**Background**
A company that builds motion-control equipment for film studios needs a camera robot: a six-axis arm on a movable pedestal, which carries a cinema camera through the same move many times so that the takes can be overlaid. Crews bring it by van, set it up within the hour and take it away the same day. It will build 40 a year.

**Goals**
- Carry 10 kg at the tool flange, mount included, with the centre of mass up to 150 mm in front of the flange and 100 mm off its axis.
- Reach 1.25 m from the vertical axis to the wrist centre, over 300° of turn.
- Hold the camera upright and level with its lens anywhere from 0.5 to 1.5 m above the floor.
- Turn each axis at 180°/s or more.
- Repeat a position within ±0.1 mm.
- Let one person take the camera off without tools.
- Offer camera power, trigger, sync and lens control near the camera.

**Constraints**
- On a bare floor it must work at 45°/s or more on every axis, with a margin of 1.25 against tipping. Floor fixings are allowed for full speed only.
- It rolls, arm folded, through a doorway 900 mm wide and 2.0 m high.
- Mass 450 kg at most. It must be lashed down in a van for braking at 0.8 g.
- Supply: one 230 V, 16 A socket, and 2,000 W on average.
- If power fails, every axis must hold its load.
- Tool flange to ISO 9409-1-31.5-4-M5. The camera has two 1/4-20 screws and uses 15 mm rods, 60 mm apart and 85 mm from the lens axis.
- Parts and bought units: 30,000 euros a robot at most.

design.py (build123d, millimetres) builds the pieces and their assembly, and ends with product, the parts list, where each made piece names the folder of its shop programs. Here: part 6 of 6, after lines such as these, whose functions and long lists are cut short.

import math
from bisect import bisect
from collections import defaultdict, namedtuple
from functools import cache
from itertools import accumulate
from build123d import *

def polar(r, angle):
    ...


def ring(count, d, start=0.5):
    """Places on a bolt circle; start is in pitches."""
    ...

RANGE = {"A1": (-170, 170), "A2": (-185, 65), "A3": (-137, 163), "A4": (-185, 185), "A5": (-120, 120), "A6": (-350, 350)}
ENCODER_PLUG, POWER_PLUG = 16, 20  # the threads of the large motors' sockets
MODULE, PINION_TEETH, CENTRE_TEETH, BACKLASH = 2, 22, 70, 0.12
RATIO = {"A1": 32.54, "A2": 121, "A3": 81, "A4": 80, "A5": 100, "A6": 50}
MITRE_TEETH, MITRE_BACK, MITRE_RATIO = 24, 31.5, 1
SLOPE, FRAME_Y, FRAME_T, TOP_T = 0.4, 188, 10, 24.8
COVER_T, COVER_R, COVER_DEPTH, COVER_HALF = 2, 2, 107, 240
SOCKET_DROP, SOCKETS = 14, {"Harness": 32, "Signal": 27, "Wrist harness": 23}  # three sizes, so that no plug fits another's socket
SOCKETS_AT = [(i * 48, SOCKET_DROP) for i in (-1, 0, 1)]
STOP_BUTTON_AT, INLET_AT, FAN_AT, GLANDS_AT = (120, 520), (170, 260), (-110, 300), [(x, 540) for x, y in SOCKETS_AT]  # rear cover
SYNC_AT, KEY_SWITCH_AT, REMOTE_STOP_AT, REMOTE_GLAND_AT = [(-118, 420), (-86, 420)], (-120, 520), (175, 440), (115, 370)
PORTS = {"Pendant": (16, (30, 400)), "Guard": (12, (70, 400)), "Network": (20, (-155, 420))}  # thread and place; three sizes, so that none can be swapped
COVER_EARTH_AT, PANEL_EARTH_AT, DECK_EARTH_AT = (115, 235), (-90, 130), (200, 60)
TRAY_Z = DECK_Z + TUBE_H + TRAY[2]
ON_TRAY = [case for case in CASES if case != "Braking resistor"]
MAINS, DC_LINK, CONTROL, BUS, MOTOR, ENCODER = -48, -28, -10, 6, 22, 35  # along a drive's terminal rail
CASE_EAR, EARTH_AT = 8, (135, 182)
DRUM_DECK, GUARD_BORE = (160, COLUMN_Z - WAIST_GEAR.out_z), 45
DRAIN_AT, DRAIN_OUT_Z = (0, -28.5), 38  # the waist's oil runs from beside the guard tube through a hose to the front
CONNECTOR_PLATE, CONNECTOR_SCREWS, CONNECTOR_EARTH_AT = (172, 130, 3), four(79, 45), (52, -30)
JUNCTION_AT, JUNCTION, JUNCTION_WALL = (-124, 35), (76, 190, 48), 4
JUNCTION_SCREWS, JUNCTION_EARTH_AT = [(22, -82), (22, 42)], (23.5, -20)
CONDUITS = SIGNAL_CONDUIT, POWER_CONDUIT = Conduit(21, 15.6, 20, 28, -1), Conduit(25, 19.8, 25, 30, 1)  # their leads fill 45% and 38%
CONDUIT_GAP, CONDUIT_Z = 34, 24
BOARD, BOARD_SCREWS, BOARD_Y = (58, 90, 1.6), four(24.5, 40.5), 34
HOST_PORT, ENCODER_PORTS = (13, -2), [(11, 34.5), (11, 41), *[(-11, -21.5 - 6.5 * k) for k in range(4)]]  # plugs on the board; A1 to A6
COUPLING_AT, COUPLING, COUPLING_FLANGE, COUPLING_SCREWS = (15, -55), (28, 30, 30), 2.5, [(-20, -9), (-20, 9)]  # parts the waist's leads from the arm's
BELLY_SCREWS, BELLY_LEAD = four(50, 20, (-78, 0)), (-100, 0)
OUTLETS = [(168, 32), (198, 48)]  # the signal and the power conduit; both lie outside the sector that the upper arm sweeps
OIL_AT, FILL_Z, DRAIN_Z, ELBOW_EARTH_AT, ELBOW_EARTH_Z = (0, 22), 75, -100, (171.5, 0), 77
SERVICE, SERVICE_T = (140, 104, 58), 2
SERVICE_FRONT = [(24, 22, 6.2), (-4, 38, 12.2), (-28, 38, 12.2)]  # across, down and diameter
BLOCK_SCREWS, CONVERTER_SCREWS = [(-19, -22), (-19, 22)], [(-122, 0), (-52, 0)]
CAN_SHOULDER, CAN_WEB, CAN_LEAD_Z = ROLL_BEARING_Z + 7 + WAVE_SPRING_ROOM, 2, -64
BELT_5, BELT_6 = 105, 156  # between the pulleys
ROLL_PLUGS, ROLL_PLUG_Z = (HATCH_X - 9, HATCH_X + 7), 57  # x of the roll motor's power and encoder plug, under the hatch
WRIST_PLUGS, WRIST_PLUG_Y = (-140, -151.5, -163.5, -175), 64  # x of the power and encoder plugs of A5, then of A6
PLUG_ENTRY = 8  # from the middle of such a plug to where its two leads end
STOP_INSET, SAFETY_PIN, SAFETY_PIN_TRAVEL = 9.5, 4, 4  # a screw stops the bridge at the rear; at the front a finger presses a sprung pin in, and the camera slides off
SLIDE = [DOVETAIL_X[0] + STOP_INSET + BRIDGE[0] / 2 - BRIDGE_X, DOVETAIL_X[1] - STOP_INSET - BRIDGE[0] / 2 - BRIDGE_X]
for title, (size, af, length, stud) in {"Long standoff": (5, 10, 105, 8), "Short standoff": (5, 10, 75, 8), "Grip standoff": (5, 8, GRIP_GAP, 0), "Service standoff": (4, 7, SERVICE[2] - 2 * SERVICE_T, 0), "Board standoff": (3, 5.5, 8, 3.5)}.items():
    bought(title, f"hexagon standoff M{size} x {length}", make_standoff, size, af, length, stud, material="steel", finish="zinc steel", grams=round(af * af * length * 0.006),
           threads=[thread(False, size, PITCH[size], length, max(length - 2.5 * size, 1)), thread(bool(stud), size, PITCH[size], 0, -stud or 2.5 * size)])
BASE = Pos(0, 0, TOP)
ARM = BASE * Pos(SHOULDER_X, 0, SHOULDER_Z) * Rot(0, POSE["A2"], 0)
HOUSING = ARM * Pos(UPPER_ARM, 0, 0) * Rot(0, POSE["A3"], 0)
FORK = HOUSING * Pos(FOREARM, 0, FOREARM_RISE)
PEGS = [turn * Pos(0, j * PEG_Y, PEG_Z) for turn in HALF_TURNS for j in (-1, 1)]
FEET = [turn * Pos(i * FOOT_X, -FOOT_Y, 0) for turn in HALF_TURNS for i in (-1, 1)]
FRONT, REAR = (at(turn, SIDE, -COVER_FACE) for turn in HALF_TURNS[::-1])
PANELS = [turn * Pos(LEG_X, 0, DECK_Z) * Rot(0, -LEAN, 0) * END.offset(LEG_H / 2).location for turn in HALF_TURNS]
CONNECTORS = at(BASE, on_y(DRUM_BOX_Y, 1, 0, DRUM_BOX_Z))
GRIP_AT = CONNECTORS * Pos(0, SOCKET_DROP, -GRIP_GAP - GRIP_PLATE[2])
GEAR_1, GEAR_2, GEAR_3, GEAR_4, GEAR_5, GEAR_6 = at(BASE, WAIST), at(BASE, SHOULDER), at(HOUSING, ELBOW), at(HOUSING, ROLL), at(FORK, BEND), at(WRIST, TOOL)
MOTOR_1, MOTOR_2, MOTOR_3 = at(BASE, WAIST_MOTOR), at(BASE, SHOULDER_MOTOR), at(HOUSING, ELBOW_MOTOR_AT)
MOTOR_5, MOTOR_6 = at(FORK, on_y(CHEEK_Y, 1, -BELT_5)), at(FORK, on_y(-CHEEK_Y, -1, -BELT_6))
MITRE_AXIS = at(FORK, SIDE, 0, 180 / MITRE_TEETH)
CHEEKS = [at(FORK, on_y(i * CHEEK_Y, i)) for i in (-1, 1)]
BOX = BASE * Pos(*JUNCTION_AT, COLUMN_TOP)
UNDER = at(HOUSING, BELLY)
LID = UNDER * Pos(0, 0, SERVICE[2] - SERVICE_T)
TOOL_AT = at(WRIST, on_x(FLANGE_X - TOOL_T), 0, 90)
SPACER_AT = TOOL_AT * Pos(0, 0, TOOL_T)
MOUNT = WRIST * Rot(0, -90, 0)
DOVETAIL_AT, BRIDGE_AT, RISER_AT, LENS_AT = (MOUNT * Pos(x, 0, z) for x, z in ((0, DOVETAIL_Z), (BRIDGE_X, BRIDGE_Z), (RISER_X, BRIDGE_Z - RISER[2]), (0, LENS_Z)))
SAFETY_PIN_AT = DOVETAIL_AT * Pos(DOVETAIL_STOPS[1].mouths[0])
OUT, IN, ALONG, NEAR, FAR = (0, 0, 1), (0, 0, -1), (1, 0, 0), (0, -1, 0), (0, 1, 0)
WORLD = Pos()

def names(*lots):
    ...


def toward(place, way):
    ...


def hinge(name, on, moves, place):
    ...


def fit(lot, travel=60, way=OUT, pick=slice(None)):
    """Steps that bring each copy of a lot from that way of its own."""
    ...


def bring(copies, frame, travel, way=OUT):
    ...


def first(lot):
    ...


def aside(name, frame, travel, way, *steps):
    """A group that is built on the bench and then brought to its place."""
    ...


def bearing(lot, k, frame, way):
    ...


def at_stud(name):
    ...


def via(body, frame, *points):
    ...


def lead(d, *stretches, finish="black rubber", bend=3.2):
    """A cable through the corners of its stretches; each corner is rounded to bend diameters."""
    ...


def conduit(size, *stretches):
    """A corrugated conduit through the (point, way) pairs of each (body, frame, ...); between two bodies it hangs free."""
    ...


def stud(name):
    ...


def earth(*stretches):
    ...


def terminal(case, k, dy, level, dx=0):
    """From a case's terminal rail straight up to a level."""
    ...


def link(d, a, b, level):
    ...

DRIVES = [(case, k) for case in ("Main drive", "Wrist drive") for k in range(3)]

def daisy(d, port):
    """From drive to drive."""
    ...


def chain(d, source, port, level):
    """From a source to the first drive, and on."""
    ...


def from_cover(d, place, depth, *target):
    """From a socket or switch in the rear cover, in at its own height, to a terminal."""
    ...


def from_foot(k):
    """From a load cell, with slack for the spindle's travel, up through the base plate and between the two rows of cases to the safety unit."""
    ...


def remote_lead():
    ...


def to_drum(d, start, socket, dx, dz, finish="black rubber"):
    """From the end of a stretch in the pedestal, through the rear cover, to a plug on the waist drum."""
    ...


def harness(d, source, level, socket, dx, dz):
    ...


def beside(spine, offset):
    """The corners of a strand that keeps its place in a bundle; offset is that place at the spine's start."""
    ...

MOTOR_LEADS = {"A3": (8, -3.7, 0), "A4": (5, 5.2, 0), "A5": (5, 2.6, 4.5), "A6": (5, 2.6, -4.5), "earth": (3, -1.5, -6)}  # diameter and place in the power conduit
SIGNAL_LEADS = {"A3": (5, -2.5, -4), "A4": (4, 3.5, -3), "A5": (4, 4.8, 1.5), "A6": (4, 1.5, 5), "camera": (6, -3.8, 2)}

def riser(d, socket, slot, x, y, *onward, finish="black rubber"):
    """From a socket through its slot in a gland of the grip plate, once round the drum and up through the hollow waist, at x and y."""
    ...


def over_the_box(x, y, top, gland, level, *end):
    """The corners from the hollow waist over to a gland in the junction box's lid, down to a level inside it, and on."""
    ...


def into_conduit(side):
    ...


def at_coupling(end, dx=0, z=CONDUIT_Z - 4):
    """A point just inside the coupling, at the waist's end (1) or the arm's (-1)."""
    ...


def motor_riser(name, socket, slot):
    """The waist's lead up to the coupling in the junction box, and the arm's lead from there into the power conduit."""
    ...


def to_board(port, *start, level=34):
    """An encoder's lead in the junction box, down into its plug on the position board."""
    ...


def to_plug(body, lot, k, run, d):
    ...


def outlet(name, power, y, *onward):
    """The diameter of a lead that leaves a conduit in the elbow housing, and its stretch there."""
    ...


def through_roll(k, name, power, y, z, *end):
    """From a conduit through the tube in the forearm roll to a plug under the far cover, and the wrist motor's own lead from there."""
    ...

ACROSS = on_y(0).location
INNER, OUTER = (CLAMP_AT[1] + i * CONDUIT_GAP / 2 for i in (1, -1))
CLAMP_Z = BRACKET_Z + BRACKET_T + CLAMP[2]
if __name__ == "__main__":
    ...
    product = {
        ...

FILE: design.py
        "joints": [
            hinge("A1", "frame", "column", BASE), hinge("A2", "column", "upper arm", ARM * ACROSS), hinge("A3", "upper arm", "elbow", HOUSING * ACROSS),
            hinge("A4", "elbow", "forearm", GEAR_4), hinge("A5", "forearm", "wrist", FORK * ACROSS), hinge("A6", "wrist", "flange", TOOL_AT),
            hinge("waist input", "column", "waist input", GEAR_1), hinge("waist rotor", "column", "waist rotor", MOTOR_1), hinge("shoulder rotor", "column", "shoulder rotor", MOTOR_2),
            hinge("elbow rotor", "elbow", "elbow rotor", MOTOR_3), hinge("roll rotor", "elbow", "roll rotor", GEAR_4),
            hinge("bend input", "forearm", "bend input", GEAR_5), hinge("bend rotor", "forearm", "bend rotor", MOTOR_5),
            hinge("flange input", "wrist", "flange input", GEAR_6), hinge("mitre shaft", "wrist", "mitre shaft", MITRE_AXIS), hinge("flange rotor", "forearm", "flange rotor", MOTOR_6),
            {"name": "camera slide", "type": "slide", "on": "flange", "moves": "camera", "at": BRIDGE_AT.position, "axis": toward(MOUNT, ALONG), "range": SLIDE, "holds_by": ["Clamp jaw-1", "Dovetail plate-1"]},
            {"name": "safety pin", "type": "slide", "on": "flange", "moves": "safety pin", "at": SAFETY_PIN_AT.position, "axis": toward(MOUNT, OUT), "range": [0, SAFETY_PIN_TRAVEL], "holds_by": "hand"},
            *[hinge(f"foot {k}", "frame", f"foot {k}", foot) for k, foot in enumerate(FEET, 1)]],
        "stops": [{"joint": "camera slide", "at": end, "between": ["Rod bridge-1", stop]} for end, stop in zip(SLIDE, (*names("slide stop"), "Safety pin-1"))],
        "couples": [
            {"follows": "waist input", "drive": "A1", "ratio": -RATIO["A1"], "between": ["Waist centre gear-1", "Waist reducer carrier-1"], "unit": True},
            {"follows": "waist rotor", "drive": "waist input", "ratio": -CENTRE_TEETH / PINION_TEETH, "between": ["Waist pinion-1", "Waist centre gear-1"]},
            {"follows": "shoulder rotor", "drive": "A2", "ratio": -RATIO["A2"], "between": ["Shoulder input gear-1", "Shoulder reducer carrier-1"], "unit": True},
            {"follows": "elbow rotor", "drive": "A3", "ratio": RATIO["A3"], "between": ["Elbow input gear-1", "Elbow reducer carrier-1"], "unit": True},
            {"follows": "roll rotor", "drive": "A4", "ratio": -RATIO["A4"], "between": ["Roll wave generator-1", "Roll flexspline-1"], "unit": True},
            {"follows": "bend input", "drive": "A5", "ratio": -RATIO["A5"], "between": ["Bend wave generator-1", "Bend flexspline-1"], "unit": True},
            {"follows": "bend rotor", "drive": "bend input", "between": ["Plain pulley-1", "Flanged pulley-1"], "belt": "Bend belt-1"},
            {"follows": "flange input", "drive": "A6", "ratio": RATIO["A6"], "between": ["Flange wave generator-1", "Flange flexspline-1"], "unit": True},
            {"follows": "mitre shaft", "drive": "flange input", "ratio": MITRE_RATIO, "between": ["Mitre gear-2", "Mitre gear-1"]},
            {"follows": "flange rotor", "drive": "mitre shaft", "between": ["Plain pulley-2", "Flanged pulley-2"], "belt": "Flange belt-1"}],
        # Rated: the motor's torque through the gearing at 70 to 80%, or the reducer's rating if less. Peak: the drive's current limit.
        # The load cells in the feet are the interlock. Each is zeroed once fitted, with its foot wound clear of the floor. The drives get no power unless, at rest, every foot bears LEAST_EACH and all four LEAST_SUM,
        # so not on the castors; with the key at "anchored" all four must bear LEAST_ANCHORED. Once running, they stop if two neighbouring feet together fall under LEAST_PAIR, before that side lifts.
        # The roll reducer's bearing carries 60 N m of tilt at rest with 10 kg. Ramps and stops of A2 and A3 are kept to 25 rad/s2 at the forearm, which is its running limit of 187 N m;
        # their full peak torque, in a fault, gives 264 N m or 8.3 kN on its 70 mm race, a static factor of 2.6.
        # With A4 turned more than 30 degrees the controller keeps A3 under 160, where the wrist covers clear the shoulder by 30.
        "drives": [
            {"joint": "A1", "by": ["Main motor stator-1", "Main motor rotor-1"], "rated": 490, "peak": 900, "speed": 220, "brake": True},
            {"joint": "A2", "by": ["Main motor stator-2", "Main motor rotor-2"], "rated": 580, "peak": 1200, "speed": 210, "brake": True},
            {"joint": "A3", "by": ["Elbow motor stator-1", "Elbow motor rotor-1"], "rated": 205, "peak": 500, "speed": 270, "brake": True},
            {"joint": "A4", "by": ["Roll stator-1", "Roll rotor-1"], "rated": 34, "peak": 74, "speed": 380, "brake": True},
            {"joint": "A5", "by": ["Bend motor frame-1", "Bend motor rotor-1"], "rated": 28, "peak": 57, "speed": 310, "brake": True},
            {"joint": "A6", "by": ["Wrist motor frame-1", "Wrist motor rotor-1"], "rated": 11, "peak": 34, "speed": 490, "brake": True, "with": "A5"}],
        "tools": [{"on": "Tool flange-1", "at": SPACER_AT.position, "payload_kg": 10}],
        # Rails: 230 V 16 A from the inlet's breaker, through the mains filter and the safety unit's two contactors, along the six drives, all in 8 mm cable of 1.5 mm2.
        #        The drives' DC links are joined by a second 8 mm chain; the braking resistor (26 A at 390 V, 10 kW against 8 kW from A1 to A3) hangs on the chopper of main drive 1.
        #        Its thermal switch has a 4 mm lead to the safety unit, which opens both contactors and stays off until it is reset.
        #        24 V 10 A from the power supply (8.5 A drawn) through the hold-up module to the computer, the safety unit, the position board and the camera converter, and with both channels of
        #        safe torque off along the drives, which switch the brakes; the fan hangs on the supply itself. The computer's bus is a fourth chain.
        #        5 V 2 A from the position board to the six encoders (0.9 A drawn), and 3.6 V from its lithium cell, on which they count turns while the robot is off.
        #        12 V 5 A from the camera converter, through the toggle switch, to the camera sockets and the socket block.
        # Earth: from the inlet to the tray and the rear cover, on to the base plate, the front cover and the side panels; through the harness to the drum, the column, the elbow housing and each motor.
        # Each motor lead keeps its size from drive to motor: A1 and A2 9 mm (4 x 1.5 and 2 x 0.5 mm2), A3 8 mm (4 x 1 and 2 x 0.34), A4 to A6 5 mm (6 x 0.34, ETFE cores).
        # The harness is three ready-made sets, whose glands are split: pedestal (drives to the drum's plugs), waist (the drum's sockets to the junction box) and arm (from the box's coupling and board, in the conduits).
        # A1, A2, A3 motors (21 A peak) and brakes: main drives 1 to 3 and the M32 plug, then to A1 and A2 straight from the waist, to A3 by the coupling and the power conduit.
        # A4, A5, A6 motors (8.5 A peak) and brakes: wrist drives 1 to 3, the M23 plug, the coupling and the power conduit, to a plug under the hatch (A4) or in the holder under the far wrist cover (A5, A6).
        #        Those plugs pass conduit and roll tube one after another; the forearm comes off with its four pulled.
        # Encoders: each has a pair of its own to its own drive. A1 and A2 by 5 mm leads and A3 to A6 by the signal conduit to the position board, which only feeds them; on by the 8 mm encoder cable,
        #        the M27 plug and a 4 mm lead to each drive.
        # Camera: trigger, sync and lens control from the computer (and its two BNC sockets) with 24 V in the 6 mm camera cable, by the M27 plug, the coupling and the signal conduit, to the socket block and the converter.
        # Emergency stop: the button on the rear cover, and the remote one that is set up outside the arm's reach, each have two break contacts to the safety unit, which lets the drives ramp down and then opens the contactors and safe torque off; the brakes close without current.
        #        If the mains fail, the hold-up module and the DC link carry the same ramp. The key switch asks for "anchored"; the four load cells (24 V, two channels each, 4 mm leads) must confirm it.
        # Protective stop: a gate switch, light curtain or scanner plugs into the guard socket (two channels and 24 V); while that is open, the arm moves only at 250 mm/s on the enabling switch.
        # The operator's hand control (stop button, enabling switch, reset) plugs into the pendant socket and the programming computer into the network socket; these and the guard aren't part of the robot.
        "cables": [
            lead(8, via("frame", REAR, (*INLET_AT, COVER_T + 36), (*INLET_AT, 75), (150, 330, 110)), terminal("Mains filter", 0, 12, 330)[::-1]),
            earth(via("frame", REAR, (INLET_AT[0], INLET_AT[1] - 18, COVER_T + 36), (INLET_AT[0], INLET_AT[1] - 18, 70)), via("frame", WORLD, (EARTH_AT[0], 225, 230), (EARTH_AT[0] + 6, EARTH_AT[1], 230), (EARTH_AT[0] + 6, EARTH_AT[1], TRAY_Z + 1))),

            earth(via("frame", REAR, (INLET_AT[0] - 8, INLET_AT[1] - 18, COVER_T + 36), (INLET_AT[0] - 8, INLET_AT[1] - 18, 55), (COVER_EARTH_AT[0] + 5.5, COVER_EARTH_AT[1], 55)), stud("rear")[:1]),
            earth(via("frame", WORLD, (EARTH_AT[0], EARTH_AT[1] - 5, TRAY_Z + 1), (EARTH_AT[0], EARTH_AT[1] - 5, 222), (DECK_EARTH_AT[0] + 5.5, 165, 222), (DECK_EARTH_AT[0] + 5.5, DECK_EARTH_AT[1], 222)), stud("deck")[:1]),
            earth(stud("deck"), via("frame", WORLD, (240, 10, 200)), stud("right")[::-1]),
            earth(stud("deck"), via("frame", WORLD, (150, 20, 170), (-180, 20, 170), (-195, 98, 170), (-262, 98, 200)), stud("left")[::-1]),
            earth(stud("deck"), via("frame", WORLD, (205, -120, 215), (160, -175, 215), (150, -250, 225), (-125, -250, 240)), stud("front")[::-1]),
            earth(via("frame", CONNECTORS, (SOCKETS_AT[2][0] + 6, SOCKET_DROP - 7, -13), (SOCKETS_AT[2][0] + 6, SOCKET_DROP - 7, -34), (CONNECTOR_EARTH_AT[0] + 5.5, CONNECTOR_EARTH_AT[1], -34)), stud("drum")[:1]),
            earth(via("column", BOX, at_coupling(1, 10, 10), (JUNCTION_EARTH_AT[0], JUNCTION_EARTH_AT[1] - 14, 9), (JUNCTION_EARTH_AT[0], JUNCTION_EARTH_AT[1] - 5, JUNCTION_WALL + 1))),
            earth(outlet("earth", True, -32, (178, -14, 56), (163, -12, 62), (163, -8, 80), (ELBOW_EARTH_AT[0] - 5, -2, ELBOW_EARTH_Z + 3))[1]),
            from_cover(6, PORTS["Pendant"][1], 14, "Safety unit", 0, 22, -20), from_cover(5, PORTS["Guard"][1], 14, "Safety unit", 0, 22, 4), remote_lead(), *[from_foot(k) for k in range(4)],
            from_cover(5, PORTS["Network"][1], 14, "Motion computer", 0, 30, -14), *[from_cover(4, place, 14, "Motion computer", 0, 30, 14 * k) for k, place in enumerate(SYNC_AT)],
            lead(4, terminal("Braking resistor", 0, 28, 334), terminal("Safety unit", 0, -77, 334, -38)[1:], terminal("Safety unit", 0, -42, 334, -38)[::-1]),  # the thermal switch
            lead(8, terminal("Braking resistor", 0, -40, 325), via("frame", WORLD, (-188, -95, 345), (-188, -127.5, 425)), terminal(*DRIVES[0], DC_LINK - 4.5, 425)[::-1]),
            lead(5, via("frame", REAR, (*STOP_BUTTON_AT, 44), (*STOP_BUTTON_AT, 80), (STOP_BUTTON_AT[0], 385, 80)), terminal("Safety unit", 0, 36, 385, 20)[::-1]),
            lead(4, via("frame", REAR, (*KEY_SWITCH_AT, 44), (*KEY_SWITCH_AT, 80), (-100, 375, 80)), terminal("Safety unit", 0, 34, 375, -36)[::-1]),
            lead(3, via("frame", REAR, (FAN_AT[0] + 60, FAN_AT[1] + 45, 14), (FAN_AT[0] + 80, FAN_AT[1] + 45, 14), (FAN_AT[0] + 80, 350, 120)), terminal("Power supply", 0, 30, 350)[::-1]),
            link(8, ("Mains filter", 0, -10), ("Safety unit", 0, -8), 352),
            lead(8, terminal("Mains filter", 0, -32, 372), via("frame", WORLD, (110, 28, 372), (-40, 28, 372)), terminal("Power supply", 0, -50, 372)[::-1]),
            link(5, ("Power supply", 0, 0), ("Hold-up module", 0, 0), 342), link(5, ("Hold-up module", 0, -18), ("Safety unit", 0, 8), 342), link(4, ("Hold-up module", 0, -36), ("Motion computer", 0, -28), 378),
            *chain(8, ("Safety unit", 0, -50), MAINS, 504), *daisy(8, DC_LINK), *chain(6, ("Safety unit", 0, -30), CONTROL, 472), *chain(5, ("Motion computer", 0, -50), BUS, 458),
            *[harness(d, ("Main drive", k, MOTOR), 438, 0, *place) for k, (d, place) in enumerate(((9, (-4.6, -2.7)), (9, (0, 5.3)), (MOTOR_LEADS["A3"][0], (4.6, -2.7))))],
            *[harness(MOTOR_LEADS["A4"][0], ("Wrist drive", k, MOTOR), 438, 2, *place) for k, place in enumerate(((-4, -2.5), (0, 4.6), (4, -2.5)))],
            *[harness(4, (*drive, ENCODER), 414, 1, *polar(7, angle)) for drive, angle in zip(DRIVES, (200, 155, 110, 70, 25, 340))],
            harness(6, ("Motion computer", 0, 0), 414, 1, 0, 0), harness(6, ("Hold-up module", 0, 20), 414, 1, 0, -6.8),
            to_drum(MOTOR_LEADS["earth"][0], via("frame", WORLD, *[(EARTH_AT[0] - 5, EARTH_AT[1], z) for z in (TRAY_Z + 1, 300)], (110, 140, 443)), 0, 6.2, 5, "green plastic"),
            riser(9, 0, (-4.6, -2.7), -5, 9.5, via("column", BASE, (-5, 9.5, 385), (-62, 16, 385), (-96, 55, 365)), to_plug("column", "column plugs", 0, 33, POWER_PLUG)),
            riser(9, 0, (4.6, -2.7), 5, 9.5, via("column", BASE, (5, 9.5, 385), (62, 20, 385)), to_plug("column", "column plugs", 1, 31, POWER_PLUG)),
            *motor_riser("A3", 0, (0, 5)), *motor_riser("earth", 0, (6, 5)), *[cable for axis, slot in zip(("A4", "A5", "A6"), ring(3, 7)) for cable in motor_riser(axis, 2, slot)],
            riser(8, 1, (-3.5, 0), -10, 1, via("column", BASE, *over_the_box(-10, 1, 402, 2, 30, (HOST_PORT[0], HOST_PORT[1] + BOARD_Y - 4, JUNCTION_WALL + 14)))),
            riser(6, 1, (4, 0), -9, -7, via("column", BASE, *over_the_box(-9, -7, 390, 1, 14, (COUPLING_AT[0] - 10, COUPLING_AT[1] + 6, 12)))),
            lead(6, via("column", BOX, at_coupling(-1, -8, 12), (-2, -78, 14), *beside(into_conduit(-1), (2, 0, -3.8)))),
            *[to_board(port, (x, 87, 30), level=30) for port, x in zip(ENCODER_PORTS, (-12.5, 12.5))],
            *[to_board(port, *beside(into_conduit(-1), (along, 0, up))[::-1], level=39 - 3 * k) for k, (port, (d, up, along)) in enumerate(zip(ENCODER_PORTS[2:], SIGNAL_LEADS.values()))],
            lead(5, via("column", BOX, (-12.5, 86, 30), (-12.5, 135, 30)), via("column", BASE, (-136, 170, 372)), to_plug("column", "column plugs", 2, 40, ENCODER_PLUG)),
            lead(5, via("column", BOX, (12.5, 86, 30), (12.5, 142, 30)), via("column", BASE, (10, 177, 320)), to_plug("column", "column plugs", 3, 28, ENCODER_PLUG)),
            lead(6, via("frame", BASE, (*DRAIN_AT, DRUM_DECK[0] - 12), (*DRAIN_AT, 120), (0, -113, 100), (0, -113, DRAIN_OUT_Z), (0, -133, DRAIN_OUT_Z)), finish="clear"),  # the waist's drain hose
            # The conduits are clamped on the column and slide in the upper arm, so the loops at shoulder and elbow share their slack.
            conduit(POWER_CONDUIT, ("column", BOX, ((CONDUIT_GAP / 2, -102, CONDUIT_Z), NEAR), ((CONDUIT_GAP / 2, -127, CONDUIT_Z), NEAR)),
                    ("column", BASE, ((-42, INNER, CLAMP_Z), ALONG), ((-13, INNER, CLAMP_Z), ALONG), ((85, -221, 364), (0.38, -0.36, 0.85))),
                    ("upper arm", ARM, ((88, -204, 9), (0.88, 0.45, -0.13)), ((170, -181, 22), ALONG), ((400, -174, 36), (1, 0.1, 0)), ((519, -138, 25), (1, 0.25, -0.06)), ((605, -194, 23), (0.17, -0.97, -0.15))),
                    ("elbow", HOUSING, ((95, -272, 14), (1, 0.05, 0.25)), *[((OUTLETS[1][0], y, OUTLETS[1][1]), FAR) for y in (-170, -104, -74)])),
            conduit(SIGNAL_CONDUIT, ("column", BOX, ((-CONDUIT_GAP / 2, -102, CONDUIT_Z), NEAR), ((-CONDUIT_GAP / 2, -127, CONDUIT_Z), NEAR)),
                    ("column", BASE, ((-122, -138, CLAMP_Z), (1, -1, 0)), ((-88, -172, CLAMP_Z), (1, -1, 0)), ((-42, OUTER, CLAMP_Z), ALONG), ((-13, OUTER, CLAMP_Z), ALONG), ((92, -241, 354), (0.72, -0.2, 0.67))),
                    ("upper arm", ARM, ((78, -198, -15), (0.9, 0.45, -0.05)), ((170, -184, -8), ALONG), ((400, -174, 6), (1, 0.1, 0)), ((505, -136, 2), (1, 0.07, 0)), ((575, -171, -1), (0.5, -0.86, -0.05))),
                    ("elbow", HOUSING, ((66, -238, 46), (0.93, -0.15, 0.33)), *[((OUTLETS[0][0], y, OUTLETS[0][1]), FAR) for y in (-172, -104, -74)])),
            lead(*outlet("A3", True, 22, (145, 22, -25), (145, 114, -25)), to_plug("elbow", "elbow plugs", 0, 28, POWER_PLUG)),
            lead(*outlet("A3", False, -36, (119, -20, -25), (119, 112, -25)), to_plug("elbow", "elbow plugs", 1, 24, ENCODER_PLUG)),
            lead(*outlet("A4", True, -34, (ROLL_PLUGS[0], -30, ROLL_PLUG_Z), (ROLL_PLUGS[0], -PLUG_ENTRY, ROLL_PLUG_Z))),
            lead(4, via("elbow", HOUSING, (ROLL_PLUGS[0], PLUG_ENTRY, ROLL_PLUG_Z), (ROLL_PLUGS[0], 30, ROLL_PLUG_Z), (140, 40, 10), (185, 36, -12)),
                 via("elbow", GEAR_4, (0, -50, -118), (0, -52, CAN_LEAD_Z), (0, -33, CAN_LEAD_Z), (0, -28.5, -62))),
            lead(3, via("elbow", HOUSING, (ROLL_PLUGS[0], PLUG_ENTRY, ROLL_PLUG_Z), (ROLL_PLUGS[0], 20, ROLL_PLUG_Z + 6), (175, 16, 62)), via("elbow", GEAR_4, (0, 33, -130), (0, 31, -100))),
            lead(*outlet("A4", False, -42, (ROLL_PLUGS[1], -24, ROLL_PLUG_Z), (ROLL_PLUGS[1], -PLUG_ENTRY, ROLL_PLUG_Z))),
            lead(4, via("elbow", HOUSING, (ROLL_PLUGS[1], PLUG_ENTRY, ROLL_PLUG_Z), (ROLL_PLUGS[1], 26, ROLL_PLUG_Z), (180, 40, 28)), via("elbow", GEAR_4, (31, 0, -130), (31, 0, -110))),
            *through_roll(0, "A5", True, 2.6, 0, (WRIST_PLUGS[0], 0, -27), (-BELT_5, -14, -30), (-BELT_5, -26, -20)),
            *through_roll(1, "A5", False, 0, 3.9, (WRIST_PLUGS[1], -8, -27), (-BELT_5 - 8, -34, -30), (-BELT_5, -42, -19)),
            *through_roll(2, "A6", True, -2.6, 0, (WRIST_PLUGS[2], 20, -30), (WRIST_PLUGS[2], 8, -20)),
            *through_roll(3, "A6", False, 0, -3.9, (WRIST_PLUGS[3], 38, -27), (-BELT_6 - 11.4, 28, -15.2)),
            lead(*outlet("camera", False, -30), via("elbow", UNDER, (*BELLY_LEAD, -45), (*BELLY_LEAD, SERVICE[2] - SERVICE_T - 22))),
            lead(3, via("elbow", UNDER, (*BELLY_LEAD, 8), (BELLY_LEAD[0] + 12, -4, 22), (-32, -4, 22), (BLOCK_SCREWS[0][0], -3, 46), (BLOCK_SCREWS[0][0], -3, SERVICE[2]))),
            lead(3, via("elbow", UNDER, (-45, 20, 46), (-32, 20, 46), (-32, *SERVICE_FRONT[0][:2]), (-16, *SERVICE_FRONT[0][:2]))),
            *[lead(3, via("elbow", UNDER, (-16, 22, 20 + k), (-34 - k, 22, 20 + k), (-34 - k, y, z), (-14, y, z))) for k, (y, z, d) in enumerate(SERVICE_FRONT[1:])],
            lead(3, via("elbow", UNDER, (-45, 6, 46), (BLOCK_SCREWS[0][0], 2, 46), (BLOCK_SCREWS[0][0], 0, SERVICE[2])))],
        "order": [
            *first("Base plate"), *fit("Leg", 60, ALONG), *fit("Frame plate", 150), *fit("Top plate"), *fit("Cross tube", 120, (0, -1, 0)), *fit("Tie", 100, ALONG), *fit("Side rail", 60, (0, -1, 0)), *fit("Handle", 60, ALONG), *fit("Sill", 80, (0, 1, 0)),
            *fit("Corner block", 100, (0, 1, 0)), *fit("Peg", 120, ALONG),
            *[step for k, (cap, peg) in enumerate(zip(names("Peg cap"), PEGS)) for step in aside(f"peg end {k + 1}", peg, 60, ALONG, [{"put": [cap]}], fit("Nut M16", 30, pick=slice(k, k + 1)))],
            *fit("Foot block", 100, (0, -1, 0)), *fit("Foot plate", 140, (0, -1, 0)),
            *fit("deck lug", 20), *fit("deck earth screw", 20), *fit("Deck grommet", 30), *fit("Braking resistor", 30), *fit("resistor screws", 30), *fit("Block washer", 20), *fit("block screws"), *fit("Peg washer", 20), *fit("peg screws"), *fit("Post"),
            *[step for pair in zip(names("Castor fork"), names("Castor wheel")) for step in bring(list(pair), WORLD, 60, IN)], *fit("castor screws", 30),
            *[step for k, unit in enumerate(zip(names("Thrust pad"), names("Spindle"))) for one in [slice(k, k + 1)]
              for step in aside(f"levelling foot {k + 1}", WORLD, 60, IN, [{"put": list(unit)}], fit("Load cell", 20, IN, one), fit("Foot", 40, IN, one), fit("Foot pad", 20, IN, one), fit("Lock nut", 70, OUT, one))],
            *aside("controller", WORLD, 560, (0, -1, 0), first("Tray"), *[fit(case, 220) for case in ON_TRAY], fit("case screws", 220)),
            *fit("tray lug", 20), *fit("earth screw", 20), *fit("tray screws", 30),
            *[step for side, panel, place in zip(("right", "left"), names("Side panel"), PANELS) for step in aside(f"{side} panel", place, 200, (0, -SLOPE, 1), [{"put": [panel]}], at_stud(side))],
            *fit("panel screws", 30), *fit("Long standoff", 30), *fit("Short standoff", 30), *fit("Base dowel", 30),
            *aside("waist", BASE, 100, OUT, first("Column"), fit("Waist seal", 80, IN),
                   aside("waist reducer", GEAR_1, 80, OUT, first("waist reducer"), fit("Waist reducer seal", 60, IN)), fit("waist case screws"), fit("waist carrier seal", 20),
                   fit("Waist drum", 100, IN), fit("waist carrier screws", 200), fit("Hose nipple", 200),
                   aside("guard tube", BASE, 320, IN, first("Guard tube"), fit("Guard tube seal", 150), fit("Guard bush", 20)), fit("guard screws", 200), fit("Drain fitting", 40),
                   aside("waist stop", BASE, 60, OUT, first("Stop pin"), fit("Waist buffer", 30)), fit("Set screw M6x12", 30)),
            *fit("Foot washer", 30), *fit("foot bolts"),
            *aside("connectors", CONNECTORS, 110, OUT, first("Connector plate"), at_stud("drum"), fit("harness sockets", 30), fit("harness socket nuts", 30), fit("Grip standoff", 30, IN), fit("grip standoff screws", 20),
                   aside("grips", GRIP_AT, 30, IN, first("Grip plate"), fit("grip glands", 20), fit("grip gland nuts", 20)), fit("grip plate screws", 40)),
            *fit("connector screws", 30), *fit("harness plugs", 30),
            *aside("waist motor", MOTOR_1, 260, IN, first("waist motor"), fit("waist motor seal", 70), fit("waist key", 30, ALONG), fit("Waist pinion", 70, IN), fit("End washer", 30), fit("pinion screw")),
            *fit("waist motor screws", 200),
            *aside("shoulder reducer", GEAR_2, 100, OUT, first("shoulder reducer"), fit("Shoulder reducer seal", 80, IN)), *fit("shoulder case screws"),
            *fit("column oil plugs", 200), *fit("column point screw", 30),
            *aside("shoulder motor", MOTOR_2, 140, IN, first("shoulder motor"), fit("shoulder motor seal", 70), fit("shoulder key", 30, ALONG)),
            *fit("shoulder motor screws", 200), *fit("shoulder end screw", 100), *fit("column plugs", 20),
            *fit("Junction box"), *fit("junction screws", 80), *fit("Board standoff"), *fit("Position board"), *fit("board screws"), *fit("junction lug"), *fit("junction earth screw"), *fit("Lead coupling"), *fit("coupling screws"),
            *fit("junction connectors", 20), *fit("junction glands", 20), *fit("Junction gasket", 30),
            *aside("junction lid", BOX, 40, OUT, first("Junction lid"), fit("lid glands", 20), fit("lid gland nuts", 20)), *fit("junction lid screws", 30),
            *fit("Conduit bracket", 30), *fit("bracket screws", 30), *fit("lower clamp", 30), *fit("upper clamp", 30, IN), *fit("clamp screws"),
            *fit("shoulder carrier seal", 20), *bring(names("Upper arm"), GEAR_2, 80), *fit("Shoulder cap", 120), *fit("shoulder carrier screws", 140), *fit("arm buffers", 20),
            *aside("elbow", GEAR_3, 80, IN, first("Elbow housing"),
                   aside("elbow reducer", GEAR_3, 140, OUT, first("elbow reducer"), fit("Elbow reducer seal", 110, IN)), fit("elbow case screws"), fit("Small carrier seal", 20),
                   aside("elbow motor", MOTOR_3, 70, IN, first("elbow motor"), fit("Elbow motor seal"), fit("elbow key", 30, ALONG)),
                   fit("elbow motor screws", 200), fit("elbow end screw", 140), fit("elbow plugs", 20), fit("elbow connectors", 20), fit("elbow glands", 20), fit("elbow oil plugs", 20), fit("Stop sleeve", 20), fit("stop screw"),
                   fit("elbow point screws", 20),
                   aside("roll drive", GEAR_4, 140, OUT, first("roll reducer"), fit("Rotor shaft", 30, IN), fit("rotor shaft screws", 100), fit("Roll rotor", 90, IN), fit("Rotor spacer", 80, IN),
                         aside("roll can", GEAR_4, 120, IN, first("Motor can"), fit("Lead bush", 20), fit("Roll stator", 80)),
                         fit("Wave spring", 60, IN), bring(names("roll bearing"), GEAR_4, 60, IN), fit("roll brake", 60, IN), fit("brake screws"), fit("roll encoder", 30, IN), fit("reader screws"), fit("Ring nut", 20, IN)),
                   fit("roll case screws"), aside("roll flange", GEAR_4, 180, OUT, first("Roll flange"), fit("Roll tube", 20, IN), fit("Roll bush", 20)), fit("roll flange screws"),
                   bring(names("roll lead plugs"), HOUSING, 50), fit("elbow lug", 30), fit("elbow earth screw", 30), fit("Hatch gasket", 30), fit("Hatch", 30), fit("hatch screws", 30),
                   aside("service box", UNDER, 30, OUT, first("Service box"), fit("Grommet", 20), fit("Service standoff", 80), fit("standoff screws", 20), fit("Toggle switch", 30, IN), fit("Panel nut M6", 30), fit("Camera socket", 30), fit("camera socket nuts", 20)),
                   fit("service screws", 90),
                   aside("service lid", LID, 40, OUT, first("Service lid"), fit("Socket block", 30), fit("Camera converter", 30), fit("lid part screws", 30)), fit("service lid screws", 30)),
            *fit("Elbow cap", 100), *fit("elbow carrier screws", 120),
            *aside("forearm", FORK, 60, ALONG, first("Forearm"),
                   aside("wrist", FORK, 120, ALONG, first("Wrist body"), bring(names("wrist bearing"), MITRE_AXIS, 20), fit("Wrist seal", 20), fit("Grease nipple", 20), fit("grease screw", 20)),
                   aside("bend reducer", GEAR_5, 50, OUT, first("bend reducer"), bearing("bend", 0, GEAR_5, OUT), fit("Bend dowel", 20), fit("bend case seal", 20)), fit("bend output screws", 110),
                   aside("bend cap", GEAR_5, 40, OUT, first("bend cap"), fit("bend lip seal", 20), bearing("bend", 1, GEAR_5, OUT), fit("bend circlip", 20), fit("bend shaft", 50, IN), fit("Bend wave generator", 30, IN)), fit("bend case screws", 40),
                   aside("trunnion", MITRE_AXIS, 70, OUT, first("Trunnion"), fit("Mitre seal", 30, IN), bearing("trunnion", 0, MITRE_AXIS, IN), bearing("trunnion", 1, MITRE_AXIS, OUT),
                         fit("Mitre shaft", 70), fit("driving mitre", 30, IN), fit("driving mitre screw", 20)), fit("trunnion screws", 30),
                   aside("flange cap", GEAR_6, 60, IN, first("flange cap"), fit("flange lip seal", 20), bearing("flange", 1, GEAR_6, OUT), fit("flange circlip", 20), fit("flange shaft", 50, IN), fit("Flange wave generator", 30, IN),
                         fit("Wrist face seal", 40, IN), fit("Mitre shim", 30), fit("driven mitre", 30, IN), fit("driven mitre screw", 20)),
                   aside("flange reducer", GEAR_6, 40, IN, first("flange reducer"), bearing("flange", 0, GEAR_6, OUT), fit("flange case seal", 20)), fit("flange case screws"),
                   aside("bend motor", MOTOR_5, 130, OUT, first("bend motor"), fit("bend plate", 40), fit("bend motor screws", 30)),
                   aside("flange motor", MOTOR_6, 120, OUT, first("flange motor"), fit("flange plate", 40), fit("flange motor screws", 30)), fit("motor plate screws", 30),
                   fit("Flanged pulley", 30), fit("Plain pulley", 30), fit("pulley screws", 20),
                   [{"put": [belt], "in_place": "wound"} for belt in names("Bend belt", "Flange belt")],  # endless: hooked on the flanged pulley, slid on the plain one, tensioned by the motor plate
                   fit("gauge nut", 20), fit("gauge screw", 30), aside("tool flange", TOOL_AT, 30, OUT, first("Tool flange"), fit("Dowel", 30)), fit("tool flange screws", 30)),
            *fit("spigot screws", 30),
            *aside("plug holder", CHEEKS[1], 40, OUT, first("Plug holder"), fit("wrist lead plugs", 30, FAR), fit("Plug cap", 30), fit("Nut M3", 20), fit("plug cap screws", 30)), *fit("plug holder screws", 30),
            *fit("Cover gasket", 40), *fit("Wrist cover", 40), *fit("wrist cover screws", 40),
            *fit("Camera spacer", 30), *fit("spacer screws", 80), *fit("Dovetail plate", 30, IN), *fit("dovetail screws", 40), *fit("slide stop", 30),
            *aside("camera", MOUNT, 220, ALONG, first("camera"), fit("Camera riser", 30), fit("Camera screw", 40), fit("Rod bridge", 30), fit("riser screws"), fit("Rod", 320, ALONG), fit("Rod plug", 20),
                   fit("Rod thumb screw", 20), fit("Clamp jaw", 30, NEAR), fit("Slide thumb screw", 30)),
            *fit("safety pin", 30),
            *aside("front cover", FRONT, 120, IN, first("Front cover"), at_stud("front")),
            *aside("rear cover", REAR, 120, IN, first("Rear cover"), at_stud("rear"), fit("Fan", 40), fit("Mains inlet", 40), fit("fan screws", 20), fit("Emergency stop"), fit("Key switch"), fit("Panel nut M22"),
                   fit("control sockets", 30), fit("Sync socket", 30), fit("control socket nuts", 30), fit("cover glands", 20), fit("cover gland nuts", 20)),
            *fit("cover screws", 30), *aside("remote stop", REAR, 30, IN, first("Remote stop"), fit("Remote stop magnet", 20, IN))],
        "show": [
            {"move": {"A1": -50, "A2": 85, "A3": -45, "A5": -40, "A6": 40}, "seconds": 1.5},
            {"move": {"A1": -180, "A2": 60, "A3": -60, "A4": 45, "A5": -30, "A6": 130}, "seconds": 1.8},
            {"move": {"A1": -100, "A2": 45, "A3": -110, "A4": -40, "A5": 25, "A6": -60}, "seconds": 1.5},
            {"move": dict.fromkeys(RANGE, 0), "seconds": 1.5}],
        # Mass: the arm's 160 kg, an estimated 200 kg for the pedestal with its controller, and 4 kg of camera and mount.
        "spec": {"grams": 364000, "size": [970, None, 1570], "volts": 230, "watts": 2000, "mates": [["Tool flange-1", "PCD 31.5"]]},
    }
